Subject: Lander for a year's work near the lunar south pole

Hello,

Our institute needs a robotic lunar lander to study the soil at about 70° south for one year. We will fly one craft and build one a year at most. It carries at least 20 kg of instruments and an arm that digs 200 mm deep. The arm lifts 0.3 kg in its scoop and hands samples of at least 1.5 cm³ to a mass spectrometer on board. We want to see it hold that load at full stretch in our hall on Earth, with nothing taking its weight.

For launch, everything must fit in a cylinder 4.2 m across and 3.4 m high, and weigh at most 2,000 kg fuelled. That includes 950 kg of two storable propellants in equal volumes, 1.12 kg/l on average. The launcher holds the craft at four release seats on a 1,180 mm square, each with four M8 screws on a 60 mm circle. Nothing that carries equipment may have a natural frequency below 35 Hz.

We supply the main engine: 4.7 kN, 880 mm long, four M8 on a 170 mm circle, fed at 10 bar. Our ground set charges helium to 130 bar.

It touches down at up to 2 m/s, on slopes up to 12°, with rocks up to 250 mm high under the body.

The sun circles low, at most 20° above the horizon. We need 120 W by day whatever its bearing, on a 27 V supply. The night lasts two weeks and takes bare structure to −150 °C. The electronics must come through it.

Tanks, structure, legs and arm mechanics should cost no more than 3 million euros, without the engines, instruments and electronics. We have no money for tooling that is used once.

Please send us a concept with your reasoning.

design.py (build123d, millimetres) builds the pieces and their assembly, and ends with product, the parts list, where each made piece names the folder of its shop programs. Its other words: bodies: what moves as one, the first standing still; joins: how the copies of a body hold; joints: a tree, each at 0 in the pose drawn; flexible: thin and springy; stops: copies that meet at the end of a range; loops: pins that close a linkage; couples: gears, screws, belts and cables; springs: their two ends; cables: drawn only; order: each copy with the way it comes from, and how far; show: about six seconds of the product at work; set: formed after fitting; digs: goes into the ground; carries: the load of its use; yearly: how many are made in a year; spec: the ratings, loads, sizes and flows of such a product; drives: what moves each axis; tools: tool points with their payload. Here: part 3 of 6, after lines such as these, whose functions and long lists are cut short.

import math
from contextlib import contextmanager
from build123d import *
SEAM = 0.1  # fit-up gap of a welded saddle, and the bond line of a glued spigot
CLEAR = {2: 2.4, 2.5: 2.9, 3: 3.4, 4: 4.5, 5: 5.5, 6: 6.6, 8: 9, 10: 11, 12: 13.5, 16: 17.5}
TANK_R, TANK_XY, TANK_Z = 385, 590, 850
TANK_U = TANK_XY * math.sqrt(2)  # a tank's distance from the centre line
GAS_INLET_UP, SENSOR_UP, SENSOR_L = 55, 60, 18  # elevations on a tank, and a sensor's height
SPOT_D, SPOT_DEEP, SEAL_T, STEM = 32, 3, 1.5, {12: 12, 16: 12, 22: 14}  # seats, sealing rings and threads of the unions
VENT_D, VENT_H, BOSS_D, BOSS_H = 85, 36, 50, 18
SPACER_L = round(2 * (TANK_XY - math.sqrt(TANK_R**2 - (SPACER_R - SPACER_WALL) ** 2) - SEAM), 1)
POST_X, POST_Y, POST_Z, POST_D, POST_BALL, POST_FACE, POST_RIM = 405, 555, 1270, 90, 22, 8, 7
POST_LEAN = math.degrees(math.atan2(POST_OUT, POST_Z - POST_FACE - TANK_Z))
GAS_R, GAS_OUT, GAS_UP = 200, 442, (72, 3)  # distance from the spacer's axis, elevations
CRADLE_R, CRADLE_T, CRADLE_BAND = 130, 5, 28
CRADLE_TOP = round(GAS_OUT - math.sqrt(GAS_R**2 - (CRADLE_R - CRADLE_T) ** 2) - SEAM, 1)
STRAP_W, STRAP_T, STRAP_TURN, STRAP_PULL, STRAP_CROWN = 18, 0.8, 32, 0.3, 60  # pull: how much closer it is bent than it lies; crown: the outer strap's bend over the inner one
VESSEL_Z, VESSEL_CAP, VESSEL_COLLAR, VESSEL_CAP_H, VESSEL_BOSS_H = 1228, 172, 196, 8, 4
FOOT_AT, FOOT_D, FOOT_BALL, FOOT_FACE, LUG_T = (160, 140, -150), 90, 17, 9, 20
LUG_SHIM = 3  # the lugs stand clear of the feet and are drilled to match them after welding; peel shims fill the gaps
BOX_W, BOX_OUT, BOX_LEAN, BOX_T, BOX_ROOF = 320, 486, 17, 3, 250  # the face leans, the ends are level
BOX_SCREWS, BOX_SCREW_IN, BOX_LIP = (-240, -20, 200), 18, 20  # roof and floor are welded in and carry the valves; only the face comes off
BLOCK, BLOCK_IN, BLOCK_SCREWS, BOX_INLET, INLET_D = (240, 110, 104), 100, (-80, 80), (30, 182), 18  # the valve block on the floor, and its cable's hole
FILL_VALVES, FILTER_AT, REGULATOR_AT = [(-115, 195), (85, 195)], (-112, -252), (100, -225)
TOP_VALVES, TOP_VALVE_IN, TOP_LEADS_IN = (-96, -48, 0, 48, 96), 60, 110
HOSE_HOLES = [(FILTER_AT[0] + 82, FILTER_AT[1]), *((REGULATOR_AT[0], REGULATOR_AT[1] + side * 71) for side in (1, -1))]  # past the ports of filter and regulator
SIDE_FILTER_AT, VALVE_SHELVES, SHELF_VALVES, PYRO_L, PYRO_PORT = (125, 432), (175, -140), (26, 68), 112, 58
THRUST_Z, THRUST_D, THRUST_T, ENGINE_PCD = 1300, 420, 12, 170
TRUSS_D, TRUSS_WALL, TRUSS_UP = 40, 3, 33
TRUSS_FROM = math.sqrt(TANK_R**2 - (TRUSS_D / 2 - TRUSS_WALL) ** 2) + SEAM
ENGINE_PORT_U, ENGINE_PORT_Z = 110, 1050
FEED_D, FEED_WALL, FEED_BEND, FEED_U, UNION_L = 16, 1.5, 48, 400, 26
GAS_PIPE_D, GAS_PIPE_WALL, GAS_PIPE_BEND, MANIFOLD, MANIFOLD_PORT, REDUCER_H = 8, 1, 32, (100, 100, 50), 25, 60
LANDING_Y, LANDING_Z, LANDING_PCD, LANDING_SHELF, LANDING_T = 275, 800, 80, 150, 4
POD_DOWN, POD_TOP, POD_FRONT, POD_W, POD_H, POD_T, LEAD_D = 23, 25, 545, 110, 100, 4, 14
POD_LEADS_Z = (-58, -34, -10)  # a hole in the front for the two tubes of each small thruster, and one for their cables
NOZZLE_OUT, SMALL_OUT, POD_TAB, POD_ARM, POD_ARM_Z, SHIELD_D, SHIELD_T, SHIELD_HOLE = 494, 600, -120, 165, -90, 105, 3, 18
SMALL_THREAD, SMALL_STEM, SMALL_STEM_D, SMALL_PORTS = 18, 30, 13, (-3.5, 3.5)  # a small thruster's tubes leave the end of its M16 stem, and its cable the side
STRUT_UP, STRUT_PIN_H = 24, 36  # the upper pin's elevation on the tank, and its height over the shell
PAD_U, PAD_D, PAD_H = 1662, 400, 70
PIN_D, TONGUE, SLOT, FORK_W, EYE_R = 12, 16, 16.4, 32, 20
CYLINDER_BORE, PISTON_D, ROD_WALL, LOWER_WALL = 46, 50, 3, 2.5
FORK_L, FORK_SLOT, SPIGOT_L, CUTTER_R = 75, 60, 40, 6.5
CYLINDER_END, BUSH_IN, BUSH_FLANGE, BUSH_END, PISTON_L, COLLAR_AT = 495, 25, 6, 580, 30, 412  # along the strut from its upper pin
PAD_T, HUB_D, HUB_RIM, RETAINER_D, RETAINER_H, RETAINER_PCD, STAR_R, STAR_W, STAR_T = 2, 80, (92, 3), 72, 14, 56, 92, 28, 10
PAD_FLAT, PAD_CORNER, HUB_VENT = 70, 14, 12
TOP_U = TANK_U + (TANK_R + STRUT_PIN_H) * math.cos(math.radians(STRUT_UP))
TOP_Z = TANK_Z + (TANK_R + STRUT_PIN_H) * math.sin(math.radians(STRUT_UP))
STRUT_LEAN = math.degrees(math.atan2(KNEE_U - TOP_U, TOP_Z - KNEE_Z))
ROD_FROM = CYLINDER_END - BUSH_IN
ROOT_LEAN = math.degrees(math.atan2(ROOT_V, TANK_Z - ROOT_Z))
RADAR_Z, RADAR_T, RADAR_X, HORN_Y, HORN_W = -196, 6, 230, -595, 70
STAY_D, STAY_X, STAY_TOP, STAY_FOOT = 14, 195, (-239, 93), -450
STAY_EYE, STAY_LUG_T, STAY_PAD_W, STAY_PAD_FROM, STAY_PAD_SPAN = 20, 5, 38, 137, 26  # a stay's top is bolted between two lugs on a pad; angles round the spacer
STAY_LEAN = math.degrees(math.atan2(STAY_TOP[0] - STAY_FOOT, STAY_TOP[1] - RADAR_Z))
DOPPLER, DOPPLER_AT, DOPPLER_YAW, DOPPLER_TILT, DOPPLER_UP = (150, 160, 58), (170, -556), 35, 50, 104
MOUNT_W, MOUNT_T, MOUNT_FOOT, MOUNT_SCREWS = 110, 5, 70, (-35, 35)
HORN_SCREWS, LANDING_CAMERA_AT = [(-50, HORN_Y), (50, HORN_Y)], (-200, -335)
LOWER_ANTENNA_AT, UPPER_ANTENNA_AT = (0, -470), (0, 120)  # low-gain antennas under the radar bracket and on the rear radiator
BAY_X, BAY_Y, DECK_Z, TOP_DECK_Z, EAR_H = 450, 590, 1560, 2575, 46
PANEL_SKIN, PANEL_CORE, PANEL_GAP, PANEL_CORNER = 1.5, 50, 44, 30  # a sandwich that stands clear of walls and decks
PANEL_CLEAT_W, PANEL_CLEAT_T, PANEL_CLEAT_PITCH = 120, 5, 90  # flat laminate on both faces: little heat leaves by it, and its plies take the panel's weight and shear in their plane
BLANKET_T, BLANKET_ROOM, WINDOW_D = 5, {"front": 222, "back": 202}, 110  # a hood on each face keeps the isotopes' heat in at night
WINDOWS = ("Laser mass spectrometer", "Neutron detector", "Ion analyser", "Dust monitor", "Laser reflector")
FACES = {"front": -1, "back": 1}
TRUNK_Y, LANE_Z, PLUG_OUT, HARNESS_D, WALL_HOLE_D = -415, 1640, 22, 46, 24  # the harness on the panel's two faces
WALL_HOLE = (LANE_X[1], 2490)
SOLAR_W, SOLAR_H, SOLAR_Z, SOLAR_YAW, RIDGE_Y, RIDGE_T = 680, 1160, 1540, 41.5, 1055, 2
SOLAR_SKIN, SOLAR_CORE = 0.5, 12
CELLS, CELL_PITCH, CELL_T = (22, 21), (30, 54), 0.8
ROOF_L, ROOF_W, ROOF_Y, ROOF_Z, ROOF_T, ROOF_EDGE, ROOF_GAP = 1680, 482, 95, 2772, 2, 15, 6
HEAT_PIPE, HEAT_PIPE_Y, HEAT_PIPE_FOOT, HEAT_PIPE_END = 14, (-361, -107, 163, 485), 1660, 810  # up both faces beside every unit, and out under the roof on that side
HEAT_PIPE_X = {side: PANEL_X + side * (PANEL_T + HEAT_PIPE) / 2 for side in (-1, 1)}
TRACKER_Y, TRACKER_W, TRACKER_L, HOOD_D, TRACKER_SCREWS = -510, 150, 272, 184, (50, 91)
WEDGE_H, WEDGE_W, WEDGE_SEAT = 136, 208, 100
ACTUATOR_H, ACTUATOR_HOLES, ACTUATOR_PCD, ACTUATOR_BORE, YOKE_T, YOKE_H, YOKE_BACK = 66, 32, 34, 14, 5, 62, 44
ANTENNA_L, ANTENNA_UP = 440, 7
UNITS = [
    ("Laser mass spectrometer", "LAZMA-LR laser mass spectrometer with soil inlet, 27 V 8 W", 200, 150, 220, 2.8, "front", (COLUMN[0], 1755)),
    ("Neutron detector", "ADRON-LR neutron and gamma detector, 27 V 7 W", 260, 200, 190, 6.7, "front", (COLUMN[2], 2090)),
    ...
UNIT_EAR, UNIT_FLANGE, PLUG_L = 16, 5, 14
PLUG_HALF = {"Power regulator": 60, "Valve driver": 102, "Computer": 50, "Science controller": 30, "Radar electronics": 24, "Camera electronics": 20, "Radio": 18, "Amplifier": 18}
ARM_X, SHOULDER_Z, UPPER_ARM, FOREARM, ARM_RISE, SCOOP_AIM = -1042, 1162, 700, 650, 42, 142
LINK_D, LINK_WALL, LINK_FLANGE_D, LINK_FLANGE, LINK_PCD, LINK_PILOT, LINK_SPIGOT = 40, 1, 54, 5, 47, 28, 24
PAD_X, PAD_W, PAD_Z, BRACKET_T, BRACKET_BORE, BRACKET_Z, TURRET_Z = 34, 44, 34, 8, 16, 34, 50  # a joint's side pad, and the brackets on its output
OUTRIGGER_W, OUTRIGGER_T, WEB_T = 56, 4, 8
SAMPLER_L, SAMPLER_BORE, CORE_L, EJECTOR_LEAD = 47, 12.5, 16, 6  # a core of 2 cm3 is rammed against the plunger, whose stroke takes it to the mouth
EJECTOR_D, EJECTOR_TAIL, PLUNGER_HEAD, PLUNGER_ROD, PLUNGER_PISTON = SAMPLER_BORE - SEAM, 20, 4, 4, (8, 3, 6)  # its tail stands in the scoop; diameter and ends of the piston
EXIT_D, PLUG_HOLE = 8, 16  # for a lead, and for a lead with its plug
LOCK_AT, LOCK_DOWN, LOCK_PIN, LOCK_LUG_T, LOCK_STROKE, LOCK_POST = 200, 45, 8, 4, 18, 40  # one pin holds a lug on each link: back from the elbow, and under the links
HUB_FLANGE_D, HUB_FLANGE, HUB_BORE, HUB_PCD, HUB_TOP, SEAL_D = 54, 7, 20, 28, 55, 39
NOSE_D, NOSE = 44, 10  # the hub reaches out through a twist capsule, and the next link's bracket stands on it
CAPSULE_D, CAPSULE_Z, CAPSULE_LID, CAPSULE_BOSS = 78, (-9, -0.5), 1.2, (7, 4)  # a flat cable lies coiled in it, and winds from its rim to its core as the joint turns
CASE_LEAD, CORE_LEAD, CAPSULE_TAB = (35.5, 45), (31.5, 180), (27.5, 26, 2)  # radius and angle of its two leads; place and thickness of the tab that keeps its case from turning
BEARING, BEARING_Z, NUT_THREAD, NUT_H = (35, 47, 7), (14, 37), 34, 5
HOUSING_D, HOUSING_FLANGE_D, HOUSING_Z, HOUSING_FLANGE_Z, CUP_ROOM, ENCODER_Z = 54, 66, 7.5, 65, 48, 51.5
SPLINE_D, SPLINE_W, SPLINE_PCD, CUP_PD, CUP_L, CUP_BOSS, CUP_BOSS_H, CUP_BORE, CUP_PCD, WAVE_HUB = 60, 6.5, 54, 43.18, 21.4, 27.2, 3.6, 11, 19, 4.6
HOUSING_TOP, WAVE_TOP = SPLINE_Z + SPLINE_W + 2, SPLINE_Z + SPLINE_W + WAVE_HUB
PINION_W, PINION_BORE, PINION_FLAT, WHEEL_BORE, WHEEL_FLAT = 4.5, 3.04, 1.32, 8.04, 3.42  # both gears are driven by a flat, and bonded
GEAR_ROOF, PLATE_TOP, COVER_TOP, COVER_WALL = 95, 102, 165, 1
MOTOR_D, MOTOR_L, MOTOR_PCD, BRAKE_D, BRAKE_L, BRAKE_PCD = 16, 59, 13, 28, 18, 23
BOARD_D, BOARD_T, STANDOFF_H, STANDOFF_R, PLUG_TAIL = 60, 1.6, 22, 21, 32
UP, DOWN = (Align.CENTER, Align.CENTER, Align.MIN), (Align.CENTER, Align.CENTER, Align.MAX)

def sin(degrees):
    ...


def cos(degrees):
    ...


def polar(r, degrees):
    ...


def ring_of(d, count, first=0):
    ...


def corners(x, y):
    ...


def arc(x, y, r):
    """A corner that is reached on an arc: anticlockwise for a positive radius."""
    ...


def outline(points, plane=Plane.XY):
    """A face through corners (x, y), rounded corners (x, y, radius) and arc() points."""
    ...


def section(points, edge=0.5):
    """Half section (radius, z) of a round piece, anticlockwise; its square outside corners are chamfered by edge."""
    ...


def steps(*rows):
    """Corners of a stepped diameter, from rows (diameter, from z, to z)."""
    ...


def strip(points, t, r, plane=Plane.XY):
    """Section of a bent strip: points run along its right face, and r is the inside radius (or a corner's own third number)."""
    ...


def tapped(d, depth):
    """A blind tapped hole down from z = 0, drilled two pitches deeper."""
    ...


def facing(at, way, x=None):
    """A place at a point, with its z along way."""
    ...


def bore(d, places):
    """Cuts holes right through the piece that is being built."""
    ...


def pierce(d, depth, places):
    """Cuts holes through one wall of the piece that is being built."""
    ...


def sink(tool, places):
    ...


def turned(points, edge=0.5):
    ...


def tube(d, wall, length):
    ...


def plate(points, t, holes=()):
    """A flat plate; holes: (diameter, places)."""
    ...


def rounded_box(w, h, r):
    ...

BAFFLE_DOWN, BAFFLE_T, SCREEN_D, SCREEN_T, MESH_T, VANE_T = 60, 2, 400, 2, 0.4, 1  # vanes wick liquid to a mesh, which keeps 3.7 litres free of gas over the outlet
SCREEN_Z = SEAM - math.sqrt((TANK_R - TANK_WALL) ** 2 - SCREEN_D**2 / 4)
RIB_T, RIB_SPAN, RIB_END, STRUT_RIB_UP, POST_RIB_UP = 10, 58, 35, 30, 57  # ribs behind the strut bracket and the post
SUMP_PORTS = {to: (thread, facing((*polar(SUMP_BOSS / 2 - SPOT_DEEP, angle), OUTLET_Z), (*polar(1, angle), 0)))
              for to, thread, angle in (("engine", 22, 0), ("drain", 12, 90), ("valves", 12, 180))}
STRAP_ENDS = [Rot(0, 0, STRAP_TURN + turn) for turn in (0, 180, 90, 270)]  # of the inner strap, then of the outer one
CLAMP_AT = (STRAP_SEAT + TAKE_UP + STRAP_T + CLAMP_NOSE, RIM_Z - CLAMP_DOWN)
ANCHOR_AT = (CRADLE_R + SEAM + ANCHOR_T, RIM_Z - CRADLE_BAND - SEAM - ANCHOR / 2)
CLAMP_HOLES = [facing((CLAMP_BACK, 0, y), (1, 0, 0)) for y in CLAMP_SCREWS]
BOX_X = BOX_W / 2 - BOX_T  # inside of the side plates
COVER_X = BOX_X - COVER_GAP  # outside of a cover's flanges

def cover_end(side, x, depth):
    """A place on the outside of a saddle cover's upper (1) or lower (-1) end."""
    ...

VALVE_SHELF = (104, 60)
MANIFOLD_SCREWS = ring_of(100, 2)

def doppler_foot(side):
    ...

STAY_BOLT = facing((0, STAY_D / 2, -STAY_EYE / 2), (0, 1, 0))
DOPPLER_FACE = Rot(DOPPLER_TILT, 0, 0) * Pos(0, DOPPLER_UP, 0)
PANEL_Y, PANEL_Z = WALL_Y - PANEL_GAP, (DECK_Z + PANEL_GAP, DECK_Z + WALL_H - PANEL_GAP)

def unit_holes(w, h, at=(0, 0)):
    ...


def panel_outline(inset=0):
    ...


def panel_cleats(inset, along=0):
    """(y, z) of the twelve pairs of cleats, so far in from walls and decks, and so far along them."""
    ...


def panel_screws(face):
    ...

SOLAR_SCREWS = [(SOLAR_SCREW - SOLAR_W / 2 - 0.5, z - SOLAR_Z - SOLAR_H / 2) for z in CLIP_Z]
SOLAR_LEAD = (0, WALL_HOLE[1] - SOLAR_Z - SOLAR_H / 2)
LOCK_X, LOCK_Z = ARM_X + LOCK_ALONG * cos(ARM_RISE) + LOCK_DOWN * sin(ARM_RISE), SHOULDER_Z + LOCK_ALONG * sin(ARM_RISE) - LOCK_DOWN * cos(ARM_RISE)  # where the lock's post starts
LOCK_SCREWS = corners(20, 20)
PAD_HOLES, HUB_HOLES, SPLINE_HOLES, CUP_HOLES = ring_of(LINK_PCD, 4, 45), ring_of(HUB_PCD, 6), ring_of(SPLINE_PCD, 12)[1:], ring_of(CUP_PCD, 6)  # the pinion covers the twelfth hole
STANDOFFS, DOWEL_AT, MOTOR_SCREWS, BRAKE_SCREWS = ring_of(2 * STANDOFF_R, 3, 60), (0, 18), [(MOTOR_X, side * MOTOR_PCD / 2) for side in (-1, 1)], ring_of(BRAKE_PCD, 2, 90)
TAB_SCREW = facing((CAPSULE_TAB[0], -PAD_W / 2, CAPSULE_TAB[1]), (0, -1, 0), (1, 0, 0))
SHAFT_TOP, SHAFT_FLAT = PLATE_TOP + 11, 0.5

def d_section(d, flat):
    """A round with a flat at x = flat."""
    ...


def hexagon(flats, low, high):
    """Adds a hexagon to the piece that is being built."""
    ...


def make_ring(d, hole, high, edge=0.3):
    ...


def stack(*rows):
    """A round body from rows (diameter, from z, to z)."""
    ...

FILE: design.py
def make_union(thread, way):
    with BuildPart() as union:
        add(stack((thread, -STEM[thread], 0), (way + 3, 0, UNION_L)))
        hexagon(thread + 5, 0, 9)
        bore(way, [(0, 0)])
    return union.part


def make_vent_valve():
    with BuildPart() as valve:
        add(stack((16, -STEM[16], 0), (22, 0, 14), (30, 14, 24)))
        hexagon(27, 0, 8)
    return valve.part


def make_drain_valve():
    with BuildPart() as valve:
        add(stack((12, -STEM[12], 0), (15, 0, 20), (19, 20, 32)))
        hexagon(17, 0, 8)
    return valve.part


def make_pressure_sensor():
    with BuildPart() as sensor:
        add(stack((12, -STEM[12], 0), (11, 0, SENSOR_L)))
        hexagon(17, 0, 6)
    return sensor.part


STUD = (8, -16, 0)  # M8 stud of a unit that is held by one nut
OUTLET_STUD = (16, -16, 0)  # a line valve lets out through its hollow M16 stud


def make_fill_valve():
    with BuildPart() as valve:
        add(stack(STUD, (40, 0, 8), (26, 8, 22), (17, 22, 32)))
        with Locations((22, 0, 0), (8, -28, 0)):
            Box(24, 12, 8, align=UP)
        with Locations((8, -16, 0)):
            Box(5, 20, 4, align=UP)
    return valve.part


def make_line_valve():
    with BuildPart() as valve:
        add(stack(OUTLET_STUD, (28, 0, 30), (20, 30, 44), (12, 44, 66)))
        with Locations((0, 0, 15)):
            Cylinder(9, 40, rotation=(90, 0, 0))
            Cylinder(5, 41, rotation=(0, 90, 0))
    return valve.part


def lying(rows, height):
    """A round unit that lies along x on a foot with a stud."""
    with BuildPart() as unit:
        add(stack(STUD, (22, 0, height)))
        add(stack(*rows).moved(Pos(0, 0, height) * Rot(0, 90, 0)))
    return unit.part


def make_gas_filter():
    return lying([(16, -70, -56), (38, -56, 56), (16, 56, 66)], 24)


def make_pyro_valve():
    with BuildPart() as valve:
        add(stack(STUD, (16, 0, 36), (30, 36, 80), (22, 80, 96), (12, 96, PYRO_L)))
        with Locations((0, 0, PYRO_PORT)):
            Cylinder(9, 52, rotation=(90, 0, 0))
            Cylinder(6, SHELF_VALVES[1] - SHELF_VALVES[0], rotation=(0, 90, 0))  # each pair is ported together
    return valve.part


def make_grommet(hole, t, way=None):
    """Lines a hole in a wall t thick; way: its bore, where it closes round a lead."""
    return turned(steps((hole - 0.1, -t - 1, 0), (hole + 4, 0, 1.5), (way or hole - 3, 1.5, -t - 1)))


def make_fuel_filter():
    return lying([(10, -100, -78), (22, -78, -58), (42, -58, 58), (22, 58, 72), (14, 72, 92)], 26)


def make_regulator():
    with BuildPart() as regulator:
        add(lying([(22, -55, -30), (44, -30, 8), (34, 8, 32), (50, 32, 55)], 29))
        with Locations((-12, 34, 29)):
            Cylinder(7, 60, rotation=(90, 0, 0))
    return regulator.part


def make_landing_camera():
    with BuildPart() as camera:
        add(lying([(56, -96, 20), (36, 20, 34)], 34))
        extrude(outline([(-96, 12), (-96, 56), (-104, 56), (-136, 24), (-136, 12)], Plane.XZ), 22, both=True)  # a mirror at 45 degrees turns its view straight down
        with Locations((-116, 0, 12)):
            Cylinder(16, 6, mode=Mode.SUBTRACT)
    return camera.part


def make_low_gain_antenna():
    return turned([(0, STUD[1]), *steps(STUD, (56, 0, 5)), (18, 5), (18, 32), arc(0, 50, 18)])


def make_valve_block():
    w, deep, high = BLOCK
    with BuildPart() as block:
        Box(w, deep, 20, align=DOWN)
        with Locations(*[(x, 0, -20) for x in (-90, -30, 30, 90)]):
            Cylinder(24, high - 20, align=DOWN)
        sink(tapped(5, 12), [(x, 0, 0) for x in BLOCK_SCREWS])
    return block.part


def bell(throat, mouth, top, length, wall):
    """Corners of a nozzle that opens downward: down its inside and up its outside."""
    return [(0, top), (throat / 2, top), arc(mouth / 2, top - length, -2.6 * length), (mouth / 2 + wall, top - length), arc(throat / 2 + wall + 2, top, 2.6 * length)]


def make_main_engine():
    port = ENGINE_PORT_Z - THRUST_Z
    with BuildPart() as engine:
        revolve(section([*bell(62, 390, -540, 340, 3), (75, -470), (75, -290), (50, -290), (50, -20), (97, -20), (97, 0), (0, 0)], 0), Axis.Z)
        with Locations(Rot(0, 0, 45) * Pos(0, 0, port)):
            Box(150, 150, 90)
            for turn in (0, 90):
                Cylinder(22, 2 * ENGINE_PORT_U, rotation=(90, turn, 0))
            pierce(FEED_D - 2 * FEED_WALL, 30, [facing((x, y, 0), (x, y, 0)) for x, y in ring_of(2 * ENGINE_PORT_U, 4)])
        with Locations((0, 0, -130)):  # turbopump
            Cylinder(52, 210, rotation=(0, 90, 0))
        sink(tapped(8, 14), ring_of(ENGINE_PCD, 4))
    return engine.part


def make_landing_engine():
    with BuildPart() as engine:
        revolve(section([*bell(24, 124, -170, 150, 2), (32, -130), (32, -14), (50, -14), (50, 0), (26, 0), (26, 90), (0, 90)], 0), Axis.Z)
        sink(tapped(6, 10), ring_of(LANDING_PCD, 4, 45))
    return engine.part


def make_large_thruster():
    return turned([(0, -120), (12, -120), (45, -272), (48, -272), (27, -96), (36, -96), (36, 0), (8, 0), (8, 16), (0, 16)], 0)  # M16 stem


def make_small_thruster():
    return turned([(0, -SMALL_STEM), *steps((SMALL_STEM_D, -SMALL_STEM, -SMALL_THREAD), (16, -SMALL_THREAD, 0), (26, 0, 16), (12, 16, 34)), (10, 56), (9, 56), (2, 36), (0, 36)], 0)  # M16 stem


REDUCER_TOP = Pos(0, 0, MANIFOLD[2] + REDUCER_H)  # a gauge port on the side of the spheres


def make_gas_manifold():
    with BuildPart() as manifold:
        Box(*MANIFOLD, rotation=(0, 0, 45), align=UP)
        pierce(GAS_PIPE_D - 2 * GAS_PIPE_WALL, 30, [facing((x, y, MANIFOLD_PORT), (x, y, 0)) for x, y in ring_of(MANIFOLD[0], 4, 45)])
        with Locations((0, 0, MANIFOLD[2])):
            Cylinder(30, REDUCER_H, align=UP)
        pierce(12, STEM[12], [REDUCER_TOP])
        bore(CLEAR[6], MANIFOLD_SCREWS)
    return manifold.part


def make_crush_cartridge():
    return tube(CYLINDER_BORE - 1, 18, ROD_FROM - PISTON_L - FORK_L - SPIGOT_L)


def make_pad_core():
    inside = PAD_T + 0.4
    return turned([(HUB_D / 2 + SEAM, PAD_T), (PAD_FLAT - PAD_T * 0.2, PAD_T, 200), (PAD_D / 2 - inside, PAD_H - 26 + inside * 0.6, PAD_CORNER), (PAD_D / 2 - inside, PAD_H - PAD_T), (HUB_D / 2 + SEAM, PAD_H - PAD_T)], 0)


def make_touchdown_sensor():
    with BuildPart() as sensor:
        add(stack((8, -15, 0), (11, 0, 24)))
        hexagon(13, 0, 5)
    return sensor.part


def make_altimeter():
    w = HORN_W
    with BuildPart() as horn:
        with Locations((0, 0, -14)):
            Box(w, w, 220, align=UP)
        Box(w + 50, w - 14, 6, align=UP)
        loft([outline(corners(w / 2, w / 2), Plane.XY.offset(206)), outline(corners(w / 2 + 14, w / 2 + 14), Plane.XY.offset(245))])
        loft([outline(corners(w / 2, w / 2), Plane.XY.offset(-14)), outline(corners(64, 64), Plane.XY.offset(-118))])
        loft([outline(corners(w / 2 - 8, w / 2 - 8), Plane.XY.offset(-24)), outline(corners(61, 61), Plane.XY.offset(-118))], mode=Mode.SUBTRACT)
        pierce(CLEAR[5], 7, [(x, 0) for x, _ in HORN_SCREWS])
    return horn.part


def make_doppler_antenna():
    w, h, deep = DOPPLER
    with BuildPart() as antenna:
        extrude(outline(rounded_box(w, h, 4)), deep)
        sink(tapped(5, 12), [Pos(x, 0) * Rot(180, 0, 0) for x in MOUNT_SCREWS])
        with Locations(*[facing((x, -h / 2, deep - 23), (0, 1, 0)) for x in (-28, 28)]):  # two horns in its lower edge look down and outward, past the bracket
            Cone(19, 6, 30, align=UP, mode=Mode.SUBTRACT)
    return antenna.part


def cell_array(count, pitch):
    """Strings of cells with cropped corners, joined by a bus bar along the lower edge."""
    (columns, rows), (w, h) = count, pitch
    x, crop = w / 2 - 1.2, 0.17 * w
    notch = lambda y: [(x, y - crop), (x - 1.7 * crop, y), (x, y + crop)]
    flank = [p for k in range(rows + 1) for p in notch(k * h)][1:-1]
    string = [(-px, py) for px, py in flank] + flank[::-1]
    points = [(px + w * (k - (columns - 1) / 2), py - rows * h / 2) for k in range(columns) for px, py in string]
    points += [(points[-1][0], points[0][1] - 1.5), (points[0][0], points[0][1] - 1.5)]
    return Part([Solid.extrude(Face(Wire.make_polygon(points)), (0, 0, CELL_T))])


def make_solar_cells():
    return cell_array(CELLS, CELL_PITCH)


def make_radar_tile():
    return cell_array((5, 5), (27, 29))


def make_unit(name):
    _, what, w, h, deep, *_ = next(unit for unit in UNITS if unit[0] == name)
    with BuildPart() as unit:
        extrude(outline(rounded_box(w + 2 * UNIT_EAR, h, 4)), UNIT_FLANGE)
        if name.startswith("Isotope") or name == "Dust monitor":
            Cylinder(min(w, h) / 2 - 12, deep, align=UP)
            if name == "Isotope generator":
                with PolarLocations(0, 4, angular_range=180):
                    Box(w - 2, 3, deep - 10, align=UP)
            with Locations((0, -h / 4)):
                Box(40, h / 2, 36, align=UP)
        else:
            extrude(outline(rounded_box(w, h, 5)), deep)
            with Locations((0, 0, deep)):
                Box(w - 16, h - 16, 3, mode=Mode.SUBTRACT)
        if name == "Laser mass spectrometer":  # its soil funnel looks up
            with Locations((0, 0, deep - 2)):
                Box(84, 60, 82, align=UP)
            with Locations(facing((0, 30, deep + 38), (0, 1, 0))):
                Cone(8, 36, 44, align=DOWN, mode=Mode.SUBTRACT)
        if name in ("Ion analyser", "Neutron detector"):  # sensor head
            with Locations((0, 0, deep - 2)):
                Cylinder(42, 40, align=UP)
                with Locations((0, 0, 40)):
                    Cone(12, 36, 34, align=DOWN, mode=Mode.SUBTRACT)
        if " V" in what:
            with Locations((0, -h / 2, PLUG_OUT)):  # keyed plug
                Box(2 * PLUG_HALF.get(name, 12), 2 * PLUG_L, 18)
        pierce(CLEAR[5], UNIT_FLANGE + 1, unit_holes(w, h))
    return unit.part

def make_heat_pipe(face):
    top, r, run = ROOF_Z - ROOF_T - TOP_DECK_Z, 45, HEAT_PIPE_END - FACES[face] * HEAT_PIPE_X[FACES[face]]
    path = [(HEAT_PIPE / 2, HEAT_PIPE_FOOT - TOP_DECK_Z), (HEAT_PIPE / 2, top), (-run, top)]
    with BuildPart() as heat_pipe:
        extrude(strip(path, HEAT_PIPE, r, Plane.XZ), HEAT_PIPE / 2, both=True)
        with Locations((100 - run, 0, top - 1)):  # gas from this reservoir fills the condenser when the panel is cold, and shuts it off
            Box(200, 44, 20, align=DOWN)
    return heat_pipe.part


PANEL_INSERTS = [facing((*at, PANEL_CORE * (side > 0)), (0, 0, side)) for face, side in FACES.items() for at in panel_screws(face)]


def make_panel_core():
    with BuildPart() as core:
        extrude(outline(panel_outline()), PANEL_CORE)
        sink(tapped(5, 12), PANEL_INSERTS)
        bore(HARNESS_D, [(TRUNK_Y, LANE_Z)])
    return core.part


def make_solar_core():
    return plate(rounded_box(SOLAR_W, SOLAR_H, 3), SOLAR_CORE, [(5, SOLAR_SCREWS), (EXIT_D - 2, [SOLAR_LEAD])])  # M5, and a bush that keeps the lead off the skins


def make_blanket(face):
    """A sewn hood, slit at its rim for cleats, harness and heat pipes."""
    side, room = FACES[face], BLANKET_ROOM[face]
    slits = [(*at, PANEL_CLEAT_W + 2, PANEL_CLEAT_T + 1) for at in panel_cleats(PANEL_GAP)] + [(TRUNK_Y, z, HARNESS_D - 6, HARNESS_D - 4) for z in PANEL_Z]
    slits += [(y, PANEL_Z[1], HEAT_PIPE + 2, HEAT_PIPE + 1) for y in HEAT_PIPE_Y]
    if face == "back":
        slits += [(end * PANEL_Y, WALL_HOLE[1], 16, PLUG_OUT + 6) for end in (-1, 1)]
    with BuildPart() as hood:
        extrude(outline(panel_outline()), room + BLANKET_T)
        extrude(outline(panel_outline(BLANKET_T)), room, mode=Mode.SUBTRACT)
        for y, z, wide, deep in slits:
            with Locations((side * y, z)):
                Box(wide, wide, deep, align=UP, mode=Mode.SUBTRACT)
        if face == "front":
            bore(WINDOW_D, [(side * at[0], at[1]) for name, *_, at in UNITS if name in WINDOWS])
    return hood.part


def make_star_tracker():
    w, r = TRACKER_W, HOOD_D / 2
    with BuildPart() as tracker:
        Box(w - 20, WEDGE_W - 4, 6, align=UP)
        extrude(outline(rounded_box(w + 14, w, 6)), 150)
        with Locations((0, 0, 62), (0, 0, 128)):
            Box(w + 20, w + 6, 7)
        with Locations(*[(0, side * w / 2, 28) for side in (-1, 1)]):
            Box(44, 8, 40)
        revolve(section([(0, 150), (r - 20, 150), (r - 14, 196), (r - 8, 196), (r - 8, 204), (r - 12, 204), (r - 10, 236), (r - 4, 236), (r - 4, 243), (r - 9, 243), (r - 8, TRACKER_L - 9), (r, TRACKER_L - 9),
                         (r, TRACKER_L), (r - 20, TRACKER_L), (32, 165), (0, 165)], 0), Axis.Z)
        pierce(CLEAR[5], 7, corners(*TRACKER_SCREWS))
    return tracker.part


def make_survey_camera():
    with BuildPart() as camera:
        add(stack(STUD, (30, 0, 6)))
        extrude(outline([(x, z + 62) for x, z in ring_of(136, 6)], Plane.XZ), 32, both=True)
        add(turned([(0, 0), (40, 0), (40, 22), (33, 22), (22, 8), (0, 8)]).moved(facing((0, -32, 62), (0, -1, 0))))
    return camera.part


def make_sun_sensor():
    with BuildPart() as sensor:
        add(stack(STUD, (20, 0, 4)))
        loft([outline(corners(19, 19)), outline(corners(15, 15), Plane.XY.offset(66))])
    return sensor.part


def make_actuator_case():
    with BuildPart() as case:
        extrude(outline(rounded_box(2 * ACTUATOR_HOLES + 14, 2 * ACTUATOR_HOLES + 14, 6)), 5)
        Cylinder(34, ACTUATOR_H - 9, align=UP)
        pierce(30.1, 20, [(0, 0, ACTUATOR_H - 9)])
        bore(CLEAR[4], corners(ACTUATOR_HOLES, ACTUATOR_HOLES))
        bore(ACTUATOR_BORE, [(0, 0)])
    return case.part


def make_actuator_output():
    with BuildPart() as output:
        add(stack((30, ACTUATOR_H - 29, ACTUATOR_H - 8.8), (50, ACTUATOR_H - 8.8, ACTUATOR_H)))
        pierce(4, 7.5, [(x, y, ACTUATOR_H) for x, y in ring_of(ACTUATOR_PCD, 4, 45)])
        bore(ACTUATOR_BORE, [(0, 0)])
    return output.part


def make_antenna():
    with BuildPart() as antenna:
        Cylinder(30, 8, align=UP)
        with Locations((36, 0, 0)):
            Box(28, 30, 32, align=UP)
        add(stack((24, 45, 70), (36, 70, 250), (44, 250, ANTENNA_L - 50), (84, ANTENNA_L - 50, ANTENNA_L - 42), (64, ANTENNA_L - 42, ANTENNA_L)).moved(Pos(0, 0, 18) * Rot(0, 90, 0)))
        pierce(CLEAR[4], 9, ring_of(ACTUATOR_PCD, 4, 45))
    return antenna.part


LOCK_FOOT = Pos(0, 0, -LOCK_POST) * Rot(0, ARM_RISE, 0) * Pos(0, 0, -BAY_X - LOCK_X)  # on the frame, as seen from between the lugs
LOCK_FACE, LOCK_PISTON = -9.5, (-20, -26)


def make_launch_lock():
    with BuildPart() as lock:
        add(stack((24, -62, LOCK_FACE)))
        with Locations(LOCK_FOOT):
            Cylinder(10, -BAY_X - LOCK_X, align=DOWN)
            Box(56, 56, 10, align=DOWN)
        add(stack((14, LOCK_PISTON[1] - LOCK_STROKE, LOCK_PISTON[0]), (LOCK_PIN + 0.1, LOCK_PISTON[0], 0)), mode=Mode.SUBTRACT)
        pierce(6, 11, [LOCK_FOOT * Pos(x, y) for x, y in LOCK_SCREWS])
    return lock.part


def make_lock_pin():
    return turned([(0, LOCK_PISTON[1]), *steps((13.9, LOCK_PISTON[1], LOCK_PISTON[0]), (LOCK_PIN, LOCK_PISTON[0], 5)), (LOCK_PIN / 2 - 1.5, 7.5), (0, 7.5)])


def make_socket():
    return turned([(0, -8), *steps((12, -8, 0), (16, 0, 3), (12, 3, 12), (9, 12, 4)), (0, 4)], 0.3)  # M12 x 1, keyed


def make_plug():
    return turned([(0, 4), *steps((8.9, 4, 12), (14, 12, 24), (9, 24, PLUG_TAIL)), (0, PLUG_TAIL)], 0.3)


def make_circular_spline():
    with BuildPart() as ring:
        add(make_ring(SPLINE_D, 1.002 * CUP_PD, SPLINE_W, 0.5))
        bore(3.5, ring_of(SPLINE_PCD, 12))
    return ring.part


def make_flexspline():
    r, t, low, boss = 0.4965 * CUP_PD, 0.5, -CUP_L, CUP_BOSS / 2
    with BuildPart() as cup:
        revolve(section([(CUP_BORE / 2, low), (boss, low), (boss, low + t / 2), (r - 4 * t, low + t / 2), (r - t / 2, low + 4 * t), (r - t / 2, -t), (r, 0), (r, SPLINE_W), (r - 1.5 * t, SPLINE_W),
                         (r - 1.5 * t, low + 4.5 * t), (r - 4.5 * t, low + 1.5 * t), (boss, low + 1.5 * t), (boss, low + CUP_BOSS_H), (CUP_BORE / 2, low + CUP_BOSS_H)], 0.3), Axis.Z)
        bore(CLEAR[5], CUP_HOLES)
    return cup.part


WAVE_SCREWS = [facing((x, y, SPLINE_W + WAVE_HUB / 2), (x, y, 0)) for x, y in [(8, 0), (0, -8)]]


def make_wave_generator():
    r = 0.475 * CUP_PD
    with BuildPart() as plug:
        revolve(section([(4, 0), (r, 0), (r, SPLINE_W - 0.3), (r - 1.6, SPLINE_W - 0.3), (r - 1.6, 4), (r - 4, 4), (r - 4, SPLINE_W - 0.3), (9.4, SPLINE_W - 0.3), (9.4, SPLINE_W + WAVE_HUB), (4, SPLINE_W + WAVE_HUB)], 0.3), Axis.Z)
        pierce(3, 5, WAVE_SCREWS)
    return plug.part


def make_gear_motor():
    with BuildPart() as motor:
        revolve(section([*steps((10, -2, 0), (MOTOR_D, 0, 20), (MOTOR_D - 0.6, 20, MOTOR_L)), (0, MOTOR_L), (0, 8), *steps((3.04, 8, -2))], 0.3), Axis.Z)
        sink(tapped(2, 4.5), [Pos(0, y) * Rot(180, 0, 0) for _, y in MOTOR_SCREWS])
    return motor.part


def make_motor_shaft():
    end = WAVE_TOP + 0.6 - PLATE_TOP
    with BuildPart() as shaft:
        revolve(section([(0, end), *steps((3, end, 8)), (0, 8)], 0.2), Axis.Z)
        with Locations((PINION_FLAT - 0.02, 0, end)):
            Box(1, 3, PINION_W + 0.1, align=(Align.MIN, Align.CENTER, Align.MIN), mode=Mode.SUBTRACT)
    return shaft.part


def make_brake_body():
    with BuildPart() as body:
        revolve(section([(4, 0), *steps((BRAKE_D, 0, BRAKE_L)), (4, BRAKE_L), (4, 8.1), (9.5, 8.1), (9.5, 1.9), (4, 1.9)], 0.3), Axis.Z)
        bore(2.2, BRAKE_SCREWS)
    return body.part


def make_brake_disc():
    with BuildPart() as rotor:
        with Locations((0, 0, 2)):
            Cylinder(9, 6, align=UP)
        extrude(d_section(6.06, 3.03 - SHAFT_FLAT), 10, mode=Mode.SUBTRACT)
    return rotor.part


def make_standoff():
    with BuildPart() as standoff:
        hexagon(5, 0, STANDOFF_H)
        Cylinder(1.25, 5, align=DOWN)
        pierce(2.5, 7, [(0, 0, STANDOFF_H)])
    return standoff.part


def make_capsule_case():
    (low, high), (x, z, t), core, (boss, rise) = CAPSULE_Z, CAPSULE_TAB, NOSE_D + 4.2, CAPSULE_BOSS
    with BuildPart() as case:
        revolve(section(steps((CAPSULE_D, low, high), (core, high, low + CAPSULE_LID + 0.1), (CAPSULE_D - 6, low + CAPSULE_LID + 0.1, low)), 0.3), Axis.Z)
        extrude(outline([(x - 4, high), (x + 3, high), (x + 4, z - 6), (x + 4, z + 4, 3), (x - 4, z + 4, 3)], Plane.XZ.offset(PAD_W / 2)), t)
        with Locations((*polar(*CASE_LEAD), high)):
            Cylinder(boss / 2 - 0.5, rise, align=UP)
        pierce(CLEAR[3], t + 1, [TAB_SCREW])
    return case.part


def make_capsule_core():
    (low, high), (boss, rise) = CAPSULE_Z, CAPSULE_BOSS
    with BuildPart() as core:
        revolve(section(steps((CAPSULE_D - 6.2, low, low + CAPSULE_LID), (NOSE_D + 4, low + CAPSULE_LID, high), (NOSE_D + SEAM, high, low)), 0.3), Axis.Z)
        with Locations((*polar(*CORE_LEAD), low)):
            Cylinder(boss / 2, rise, align=DOWN)
    return core.part


def make_travel_switch():
    with BuildPart() as switch:
        with Locations((-HOUSING_D / 2, 0, HOUSING_Z - 5)):
            Box(9, 9, 16, align=UP)
        add(stack((HUB_FLANGE_D + 1, 0, HOUSING_Z), (HOUSING_D + 0.1, HOUSING_Z, HOUSING_TOP)), mode=Mode.SUBTRACT)
    return switch.part


def make_arm_spectrometer():
    with BuildPart() as instrument:
        Cylinder(LINK_D / 2 + 1.5, 50)
        split(bisect_by=Plane.XZ.offset(-2), keep=Keep.BOTTOM)  # a saddle
        with Locations((0, 20, 0)):
            Box(20, 8, 50)
        with Locations((0, 48, 0)):
            Box(44, 52, 110)
        with Locations((-12, 58, 55), (12, 58, 55), (0, 36, 55)):  # stereo camera and spectrometer windows
            Cylinder(9, 16, align=UP)
        bore(LINK_D + 2 * SEAM, [(0, 0)])
    return instrument.part


def make_lip_seal():
    return make_ring(BEARING[1] + 0.06, SEAL_D, 4)  # drawn as it sits: free, it is 0.2 larger outside and its sprung lip 0.8 smaller


def make_ejector():
    (d, low, high), nose = PLUNGER_PISTON, SAMPLER_L - CORE_L - PLUNGER_HEAD - 0.5
    return turned([(0, -EJECTOR_TAIL), *steps((EJECTOR_D, -EJECTOR_TAIL, nose), (PLUNGER_ROD + 0.1, nose, high + CORE_L), (d + 0.1, high + CORE_L, low)), (0, low)], 0.3)


def make_ejector_plunger():
    face = SAMPLER_L - CORE_L
    return turned([(0, PLUNGER_PISTON[1]), *steps(PLUNGER_PISTON, (PLUNGER_ROD, PLUNGER_PISTON[2], face - PLUNGER_HEAD), (EJECTOR_D, face - PLUNGER_HEAD, face)), (0, face)], 0.2)


def make_set_screw():
    return turned([(0, -4), (1.15, -4), (1.5, -3.6), (1.5, 0), (0, 0)], 0)


# ---------------------------------------------------------------- where each copy goes, in the order of assembly
places, bodies, joins, joints, couples, loops, stops, springs, drives, cables = {}, {"lander": []}, [], [], [], [], [], [], [], []
order = []
benches = [order]
X, Y, Z, BACK = (1, 0, 0), (0, 1, 0), (0, 0, 1), (0, 0, -1)
FLIP = Rot(180, 0, 0)


def point(place, *at):
    return [round(v, 3) for v in (place * Pos(*at or (0, 0, 0))).position]


def heading(place, way=Z):
    return [round(b - a, 6) for a, b in zip(place.position, (place * Pos(*way)).position)]


def copy(piece, place, body="lander"):
    places.setdefault(piece, []).append(place)
    name = f"{piece}-{len(places[piece])}"
    bodies.setdefault(body, []).append(name)
    return name


def step(names, place, way=Z, travel=80, **words):
    """travel: a length along way, or several moves."""
    if isinstance(travel, list):
        words = {"path": [heading(place, move) for move in travel]}
    benches[-1].append({"put": names, **words} if words or not benches[-1] else {"put": names, "from": heading(place, way), "travel": travel})


def put(piece, place, body="lander", way=Z, travel=80, **to):
    """One copy, which comes from way (in its own frame); to: a kind of join, and the copy or copies it is joined to."""
    name = copy(piece, place, body)
    step([name], place, way, travel)
    for how, others in to.items():
        joins.extend([name, other, how] for other in ([others] if isinstance(others, str) else others))
    return name


def screws(kind, place, points=((0, 0),), body="lander", travel=None):
    step([copy("Screw " + kind, place * Pos(*p), body) for p in points], place, travel=travel or float(kind.split("x")[1].split()[0]) + 6)


def on_stud(piece, place, t, travel=60):
    """A unit whose M8 stud passes a wall t thick, with its nut."""
    name = put(piece, place, travel=travel)
    put("Nut M8", place * Pos(0, 0, -t) * FLIP, travel=20)
    return name


def sealed(piece, thread, seat):
    """A union or valve that is screwed down on a soft ring."""
    put(f"Sealing ring M{thread}", seat, travel=20)
    return put(piece, seat * Pos(0, 0, SEAL_T), travel=30)


@contextmanager
def aside(name, place=Pos(), way=Z, travel=300):
    """What is put inside is built on a bench, and then fitted as one."""
    benches.append([])
    yield
    order.append({"group": name, "steps": benches.pop()})
    step(["@" + name], place, way, travel)


def hinge(name, on, moves, place, way=Z, **words):
    joints.append({"name": name, "type": "hinge", "on": on, "moves": moves, "at": point(place), "axis": heading(place, way), **words})


def diagonal(k):
    """The frame of one tank and its leg, with x outward."""
    return Rot(0, 0, 45 + 90 * k)


def tank(k):
    return diagonal(k) * Pos(TANK_U, 0, TANK_Z)


def on_tank(k, round_it, up):
    return tank(k) * Rot(0, 0, round_it) * Rot(0, 90 - up, 0) * Pos(0, 0, TANK_R + SEAM)


def sump_port(k, to):
    return on_tank(k, 0, -90) * SUMP_PORTS[to][1]


def sensor_seat(k):
    return on_tank(k, 45 * (-1, 1)[k % 2], SENSOR_UP) * Pos(0, 0, BOSS_H)


def spacer(k):
    """The middle of the spacer that follows tank k, with x outward and y along it."""
    return Rot(0, 0, 90 + 90 * k) * Pos(TANK_XY, 0, TANK_Z)


def saddle(k):
    """The frame of a tank's box: z out of its face, y up it."""
    return Pos(tank(k).position) * Rot(0, 0, 180 * (k < 2)) * Rot(90 - BOX_LEAN, 0, 0)


def box_cover(k):
    return saddle(k) * Pos(0, 0, BOX_OUT) * Rot(0, 180, 0)


shells, unions, spacers, bands, box_ends = {}, {}, {}, {}, {}
FRONT, REAR, VALVE_TANK = 2, 0, 3  # the spacers under the solar ridges, and the tank with the valve plate
RADAR = Pos(0, -TANK_XY, TANK_Z)


def upright(k, round_it, t, up=0):
    """The frame of a plate t thick that stands on a meridian of a tank."""
    return tank(k) * Rot(0, 0, round_it) * Rot(0, -up, 0) * facing((0, t / 2, 0), (0, -1, 0), X)


def build_tank(k, way):
    colour, hand = ("Yellow", "Teal")[k % 2], (-1, 1)[k % 2]
    toward = 180 + hand * (45 - math.degrees(math.atan2(TANK_XY - POST_Y, TANK_XY - POST_X)))
    with aside(f"tank {k + 1}", way=way, travel=500):
        low = put(f"{colour} tank bottom", tank(k) * FLIP)
        put("Sump", on_tank(k, 0, -90), weld=low)
        for side in (-1, 1):
            put("Root bracket", on_tank(k, 90 * side, ROOT_LEAN - 90), weld=low)
        screen = put("Outlet screen", tank(k) * Pos(0, 0, SCREEN_Z), travel=400, weld=low)
        put("Capillary mesh", tank(k) * Pos(0, 0, SCREEN_Z + SCREEN_T), travel=400, weld=screen)
        for round_it in range(45, 360, 90):
            put("Vane", upright(k, round_it, VANE_T), way=Y, travel=400, weld=low)
        put("Baffle", tank(k) * Pos(0, 0, -BAFFLE_DOWN), weld=low)
        with aside(f"tank top {k + 1}", travel=80):
            top = put(f"{colour} tank top", tank(k), weld=low)
            for round_it, up in ((0, STRUT_RIB_UP), (toward, POST_RIB_UP)):
                put("Tank rib", upright(k, round_it, RIB_T, up), way=(-1, 0, 0), travel=700, weld=top)
        put("Vent pad", on_tank(k, 0, 90), weld=top)
        for place in (on_tank(k, 180, GAS_INLET_UP), on_tank(k, 45 * hand, SENSOR_UP)):
            put("Tank boss", place, weld=top)
        put("Tank post", on_tank(k, toward, 90 - POST_LEAN), weld=top)
        put("Strut bracket", on_tank(k, 0, STRUT_UP), weld=top)  # the leg brackets are milled and reamed in line after welding
    shells[k] = top, low


def build_spacer(k, way):
    axis = spacer(k) * facing((0, -SPACER_L / 2, 0), Y, BACK)
    with aside(f"spacer {k + 1}", spacer(k), way):
        spacers[k] = put({FRONT: "Front spacer", REAR: "Rear spacer"}.get(k, "Spacer"), axis)
        bands[k] = [put("Spacer band", axis * place, way=BACK, weld=spacers[k]) for place in (Pos(0, 0, 4), Pos(0, 0, SPACER_L - 4) * FLIP)]


def build_ring():
    build_tank(0, Z)
    build_spacer(0, Y)
    build_tank(1, (-1, 0, 0))
    build_spacer(1, Y)
    build_spacer(3, (0, -1, 0))
    build_tank(2, (0, -1, 0))
    build_spacer(2, Y)
    build_tank(3, (sin(45), -sin(45), 0))
    joins.extend([spacers[k], half, "weld"] for k in range(4) for half in shells[k] + shells[(k + 1) % 4])


def weld_brackets():
    truss = [put("Truss tube", tank(k) * Rot(0, 0, 180) * Rot(0, 90 - TRUSS_UP, 0) * Pos(0, 0, TRUSS_FROM), way=(-1, 0, 0.2), travel=400, weld=shells[k][0]) for k in range(4)]
    put("Thrust plate", Pos(0, 0, THRUST_Z), weld=truss)
    for k in (0, 2):
        put("Landing shelf", Rot(0, 0, 90 * k) * Pos(0, LANDING_Y, LANDING_Z) * Rot(0, 180, 0), way=(0, -1, 0), travel=100, weld=spacers[k])
    for k in range(4):
        housing = put("Thruster pod", pod(k) * Pos(0, 0, POD_TOP) * FLIP, way=X, weld=shells[k][1])
        front = put("Pod front", pod(k), way=X, travel=40, weld=housing)
        put("Pod arm", pod_arm(k), way=X, travel=100, weld=front)
        valves, walls = k == VALVE_TANK, []
        for side in (-1, 1):
            cheek = saddle(k) * facing((BOX_X if side > 0 else -BOX_W / 2, 0, 0), X, Y)
            wall = put("Filter side" if valves and side > 0 else "Saddle side", cheek, way=Y, weld=list(shells[k]))
            walls.append(wall)
            for rim in (Pos(0, 0, side * BOX_T), Pos(0, 0, side * BOX_T + BOX_T) * Rot(0, 180, 0)):
                put("Saddle rim", cheek * rim, way=Y, weld=wall)
            if valves and side < 0:
                for y in VALVE_SHELVES:
                    put("Valve shelf", valve_shelf(y), way=X, weld=wall)
        box_ends[k, 1] = put("Valve roof" if valves else "Saddle roof", box_cover(k) * cover_end(1, 0, 0) * FLIP, way=BACK, weld=walls)
        box_ends[k, -1] = put("Saddle floor", box_cover(k) * cover_end(-1, 0, 0) * Rot(0, 180, 0), way=(0, -1, 0), travel=300, weld=walls)
    for up in GAS_UP:
        ring = put("Cradle", cradle(up), weld=spacers[3])
        band = put("Cradle band", cradle(up) * Pos(0, 0, CRADLE_TOP - CRADLE_BAND), weld=ring)
        for end in STRAP_ENDS:
            put("Strap anchor", beside_sphere(up, end, ANCHOR_AT), way=X, travel=30, weld=[ring, band])
    for k in (FRONT, REAR):
        for sx, sy in corners(1, 1):
            put("Vessel lug", Rot(0, 0, 90 * (k - FRONT)) * RADAR * facing((sx * (FOOT_AT[0] + FOOT_FACE + LUG_SHIM + LUG_T / 2) - sy * LUG_T / 2, 0, 0), (sy, 0, 0), (0, sy, 0)), way=Y, weld=spacers[k])
    bracket = put("Radar bracket", RADAR * Pos(0, 0, RADAR_Z - RADAR_T), way=(0, -1, 0), weld=spacers[FRONT])
    for side in (-1, 1):
        ring = lambda x: RADAR * facing((side * STAY_X + x, 0, 0), X, Y)
        pad = put("Stay pad", ring(-STAY_PAD_W / 2) * Rot(0, 0, STAY_PAD_FROM), way=X, weld=spacers[FRONT])
        for x in (-STAY_D / 2 - STAY_LUG_T, STAY_D / 2):
            put("Stay lug", ring(x), way=(-1, 0, 0), weld=pad)
        stay = RADAR * facing((side * STAY_X, *STAY_TOP), (0, -sin(STAY_LEAN), -cos(STAY_LEAN)), (0, -cos(STAY_LEAN), sin(STAY_LEAN)))
        put("Stay", stay, way=X, weld=bracket)
        screws("M6x35", stay * Rot(0, 0, 90 - 90 * side) * STAY_BOLT * Pos(0, 0, STAY_LUG_T))
        put("Lock nut M6", stay * Rot(0, 0, 90 + 90 * side) * STAY_BOLT * Pos(0, 0, STAY_LUG_T), travel=20)
    cheeks = [put("Outrigger cheek", facing((-TANK_XY, y, TANK_Z), (0, -1, 0), X), way=(-1, 1, 0), weld=spacers[1]) for y in (-OUTRIGGER_W / 2, OUTRIGGER_W / 2 + OUTRIGGER_T)]
    put("Outrigger web", facing((ARM_X + PAD_X, 0, 0), X, Y), way=BACK, weld=cheeks)


def pod(k):
    return tank(k) * Rot(0, POD_DOWN, 0)


def pod_arm(k):
    """It reaches toward the tank's saddle box."""
    return pod(k) * Pos(0, 0, POD_ARM_Z) * Rot(180 * (1 - k % 2), 0, 0)


def small_thrusters(k):
    return [pod(k) * Pos(SMALL_OUT, 0, POD_TAB) * FLIP, pod_arm(k) * facing((SMALL_OUT, -POD_ARM, 0), (0, -1, 0), X)]


def valve_shelf(y):
    return saddle(VALVE_TANK) * facing((-BOX_W / 2, y, BOX_OUT - 34), (0, -1, 0), (-1, 0, 0))


def pyro_valve(y, x):
    return valve_shelf(y) * Pos(x, VALVE_SHELF[1] / 2, BOX_T)


def cradle(up):
    return spacer(3) * Rot(0, 90 - up, 0)


def beside_sphere(up, end, at):
    """A place at a strap's end, with x outward and z across the strap."""
    return cradle(up) * Pos(0, 0, GAS_OUT) * end * facing((at[0], 0, at[1]), (0, -1, 0), X)


def build_sphere(place):
    """Two welded halves, with a port at +z."""
    halves = [put("Sphere half", place * FLIP)]
    halves.append(put("Ported half", place, weld=halves[0]))
    put("Sphere port", place * Pos(0, 0, GAS_R + SEAM), weld=halves[1])
    return halves


def fit_engines():
    for k in range(4):
        sealed("Drain valve", 12, sump_port(k, "drain"))
        sealed("Small union", 12, sump_port(k, "valves"))
        feed = sealed("Feed union", 22, sump_port(k, "engine"))
        unions[k] = put("Feed pipe", diagonal(k), way=BACK, travel=750, weld=feed)
    put("Main engine", Pos(0, 0, THRUST_Z), way=BACK, travel=950, weld=list(unions.values()))
    screws("M8x25", Pos(0, 0, THRUST_Z + THRUST_T), ring_of(ENGINE_PCD, 4))
    manifold = put("Gas manifold", Pos(0, 0, THRUST_Z + THRUST_T))
    screws("M6x60", Pos(0, 0, THRUST_Z + THRUST_T + MANIFOLD[2]), MANIFOLD_SCREWS)
    sealed("Helium sensor", 12, Pos(0, 0, THRUST_Z + THRUST_T) * REDUCER_TOP)
    for side in (-1, 1):
        put("Landing engine", Pos(0, side * LANDING_Y, LANDING_Z - LANDING_T), way=BACK, travel=500)
        screws("M6x12", Pos(0, side * LANDING_Y, LANDING_Z), ring_of(LANDING_PCD, 4, 45))
    for k in range(4):
        union = sealed("Small union", 12, on_tank(k, 180, GAS_INLET_UP) * Pos(0, 0, BOSS_H))
        put("Gas pipe", diagonal(k), travel=200, weld=[union, manifold])
        sealed("Vent valve", 16, on_tank(k, 0, 90) * Pos(0, 0, VENT_H))
        sealed("Tank sensor", 12, sensor_seat(k))
        for z in POD_LEADS_Z:
            put("Lead grommet", pod(k) * facing((POD_FRONT + POD_T, 0, z), X), travel=20, glue=f"Pod front-{k + 1}")
        put("Large thruster", pod(k) * Pos(NOZZLE_OUT, 0, POD_TOP - POD_T), way=BACK, travel=130)
        put("Nut M16", pod(k) * Pos(NOZZLE_OUT, 0, POD_TOP), travel=30)
        for place in small_thrusters(k):
            put("Thruster shield", place * Pos(SHIELD_HOLE, 0, 0))
            put("Small thruster", place * Pos(0, 0, SHIELD_T), travel=60)
            put("Nut M16", place * Pos(0, 0, -POD_T) * FLIP, travel=30)


def fit_spheres():
    for up in GAS_UP:
        centre = cradle(up) * Pos(0, 0, GAS_OUT)
        with aside(f"gas sphere at {up}", centre):
            halves = build_sphere(centre * facing((0, 0, 0), Y))
            sealed("Small union", 12, centre * facing((0, GAS_R + SEAM + 15, 0), Y))
        for piece, ends in (("Inner strap", STRAP_ENDS[:2]), ("Outer strap", STRAP_ENDS[2:])):
            band = copy(piece, centre * ends[0])
            step([band], centre, in_place="wound")  # sprung open and laid over the sphere
            joins.extend([band, half, "clamp"] for half in halves)
            for end in ends:
                screws("M6x12", beside_sphere(up, end, ANCHOR_AT) * facing((STRAP_T, 0, 0), X))
                clamp = beside_sphere(up, end, CLAMP_AT)
                put("Strap clamp", clamp, way=X, travel=60)
                for hole in CLAMP_HOLES:
                    screws("M5x25", clamp * hole)


def vessel(k):
    """The centre of the vessel on the front or the rear spacer, with y inward."""
    return Rot(0, 0, 90 * (k - FRONT)) * Pos(0, -TANK_XY, VESSEL_Z)


def fit_vessel(k):
    centre = vessel(k)
    with aside(f"vessel on spacer {k + 1}"):
        halves = build_sphere(centre * facing((0, 0, 0), Y))
        crown = centre * facing((0, -GAS_R - SEAM, 0), (0, -1, 0), X)
        cap = put("Vessel cap", crown, weld=halves[0])
        put("Heater boss", crown * Pos(0, 0, VESSEL_CAP_H), weld=cap)
        for sx, sy in corners(1, 1):
            out = Vector(sx * FOOT_AT[0], sy * FOOT_AT[1], FOOT_AT[2]).normalized()
            put("Vessel foot", centre * facing(out * (GAS_R + SEAM), out, Vector(sx, 0, 0) - out * abs(out.X)), weld=halves[sy > 0])
        sealed("Small union", 12, centre * facing((0, GAS_R + SEAM + 15, 0), Y))
    for sx, sy in corners(1, 1):
        foot = centre * facing((sx * (FOOT_AT[0] + FOOT_FACE), sy * FOOT_AT[1], FOOT_AT[2]), (sx, 0, 0), (0, sy, 0))
        put("Lug shim", foot, way=X, travel=40)
        screws("M8x35", foot * Pos(0, 0, LUG_SHIM + LUG_T))


def shimmed(piece, cover):
    """A cover with a strip on each side flange, which is peeled to suit its painted box."""
    lid = put(piece, cover)
    for side in (-1, 1):
        put("Cover shim", cover * facing((side * COVER_X, 0, BOX_SCREW_IN), (side, 0, 0), Y), travel=20, glue=lid)
    return lid


def fit_boxes():
    face = saddle(VALVE_TANK) * Pos(0, 0, BOX_OUT)
    on_stud("Fuel filter", saddle(VALVE_TANK) * facing((BOX_W / 2, *SIDE_FILTER_AT), X, Y), BOX_T)
    for y in VALVE_SHELVES:
        for x in SHELF_VALVES:
            on_stud("Pyro valve", pyro_valve(y, x), BOX_T)
    for k in range(4):
        cover = box_cover(k)
        put("Box grommet", cover * cover_end(-1, *BOX_INLET), travel=20, glue=box_ends[k, -1])
        if k == VALVE_TANK:
            put("Box grommet", cover * cover_end(1, 0, TOP_LEADS_IN), travel=20, glue=box_ends[k, 1])
            for x in TOP_VALVES:
                put("Line valve", cover * cover_end(1, x, TOP_VALVE_IN), travel=60)
                put("Nut M16", cover * cover_end(1, x, TOP_VALVE_IN) * Pos(0, 0, -BOX_T) * FLIP, travel=20)
            with aside("valve plate", saddle(k)):
                lid = shimmed("Valve cover", cover)
                for at in HOSE_HOLES:
                    put("Small grommet", face * Pos(*at), travel=20, glue=lid)
                for at in FILL_VALVES:
                    on_stud("Fill valve", face * Pos(*at), BOX_T)
                on_stud("Gas filter", face * Pos(*FILTER_AT), BOX_T)
                on_stud("Regulator", face * Pos(*REGULATOR_AT) * Rot(0, 0, 90), BOX_T)
        else:
            floor = cover * cover_end(-1, 0, BLOCK_IN)
            put("Valve block", floor * Pos(0, 0, -BOX_T), way=(0, -1, 0), travel=300)
            screws("M5x10 button", floor, [(x, 0) for x in BLOCK_SCREWS])
            with aside(f"cover {k + 1}", saddle(k)):
                shimmed("Saddle cover", cover)
        for side in (-1, 1):
            screws("M3x8 button", saddle(k) * facing((side * BOX_W / 2, 0, BOX_OUT - BOX_SCREW_IN), (side, 0, 0), Y), [(y, 0) for y in BOX_SCREWS])

def fit_radar():
    deck = RADAR * Pos(0, 0, RADAR_Z)
    on_stud("Low-gain antenna", deck * Pos(*LOWER_ANTENNA_AT, -RADAR_T) * FLIP, RADAR_T)
    put("Altimeter", deck * Pos(0, HORN_Y), way=(0, -1, 0), travel=150)
    screws("M5x12", deck * Pos(0, 0, 6), HORN_SCREWS)
    on_stud("Landing camera", deck * Pos(*LANDING_CAMERA_AT), RADAR_T, travel=[(0, 0, 18), (190, 0, 0), (0, 0, 900)])
    for side in (-1, 1):
        foot = deck * doppler_foot(side)
        with aside(f"Doppler head {side}"):
            put("Doppler mount", foot)
            antenna = put("Doppler antenna", foot * DOPPLER_FACE)
            screws("M5x12", foot * DOPPLER_FACE * Pos(0, 0, -MOUNT_T) * FLIP, [(x, 0) for x in MOUNT_SCREWS])
            put("Radar tile", foot * DOPPLER_FACE * Pos(0, 0, DOPPLER[2]), glue=antenna)
        screws("M5x12", foot * Pos(0, MOUNT_FOOT - 18, -RADAR_T) * FLIP, [(x, 0) for x in MOUNT_SCREWS])


def pin_up(place, body):
    put("Leg pin", place * Pos(0, 0, FORK_W / 2), body, travel=55)
    put("Lock nut M8", place * Pos(0, 0, -FORK_W / 2) * FLIP, body, travel=20)


def strut(k):
    """The main strut's frame: z down it from its upper pin, y along the pins."""
    return diagonal(k) * Pos(TOP_U, 0, TOP_Z) * Rot(0, 180 - STRUT_LEAN, 0)
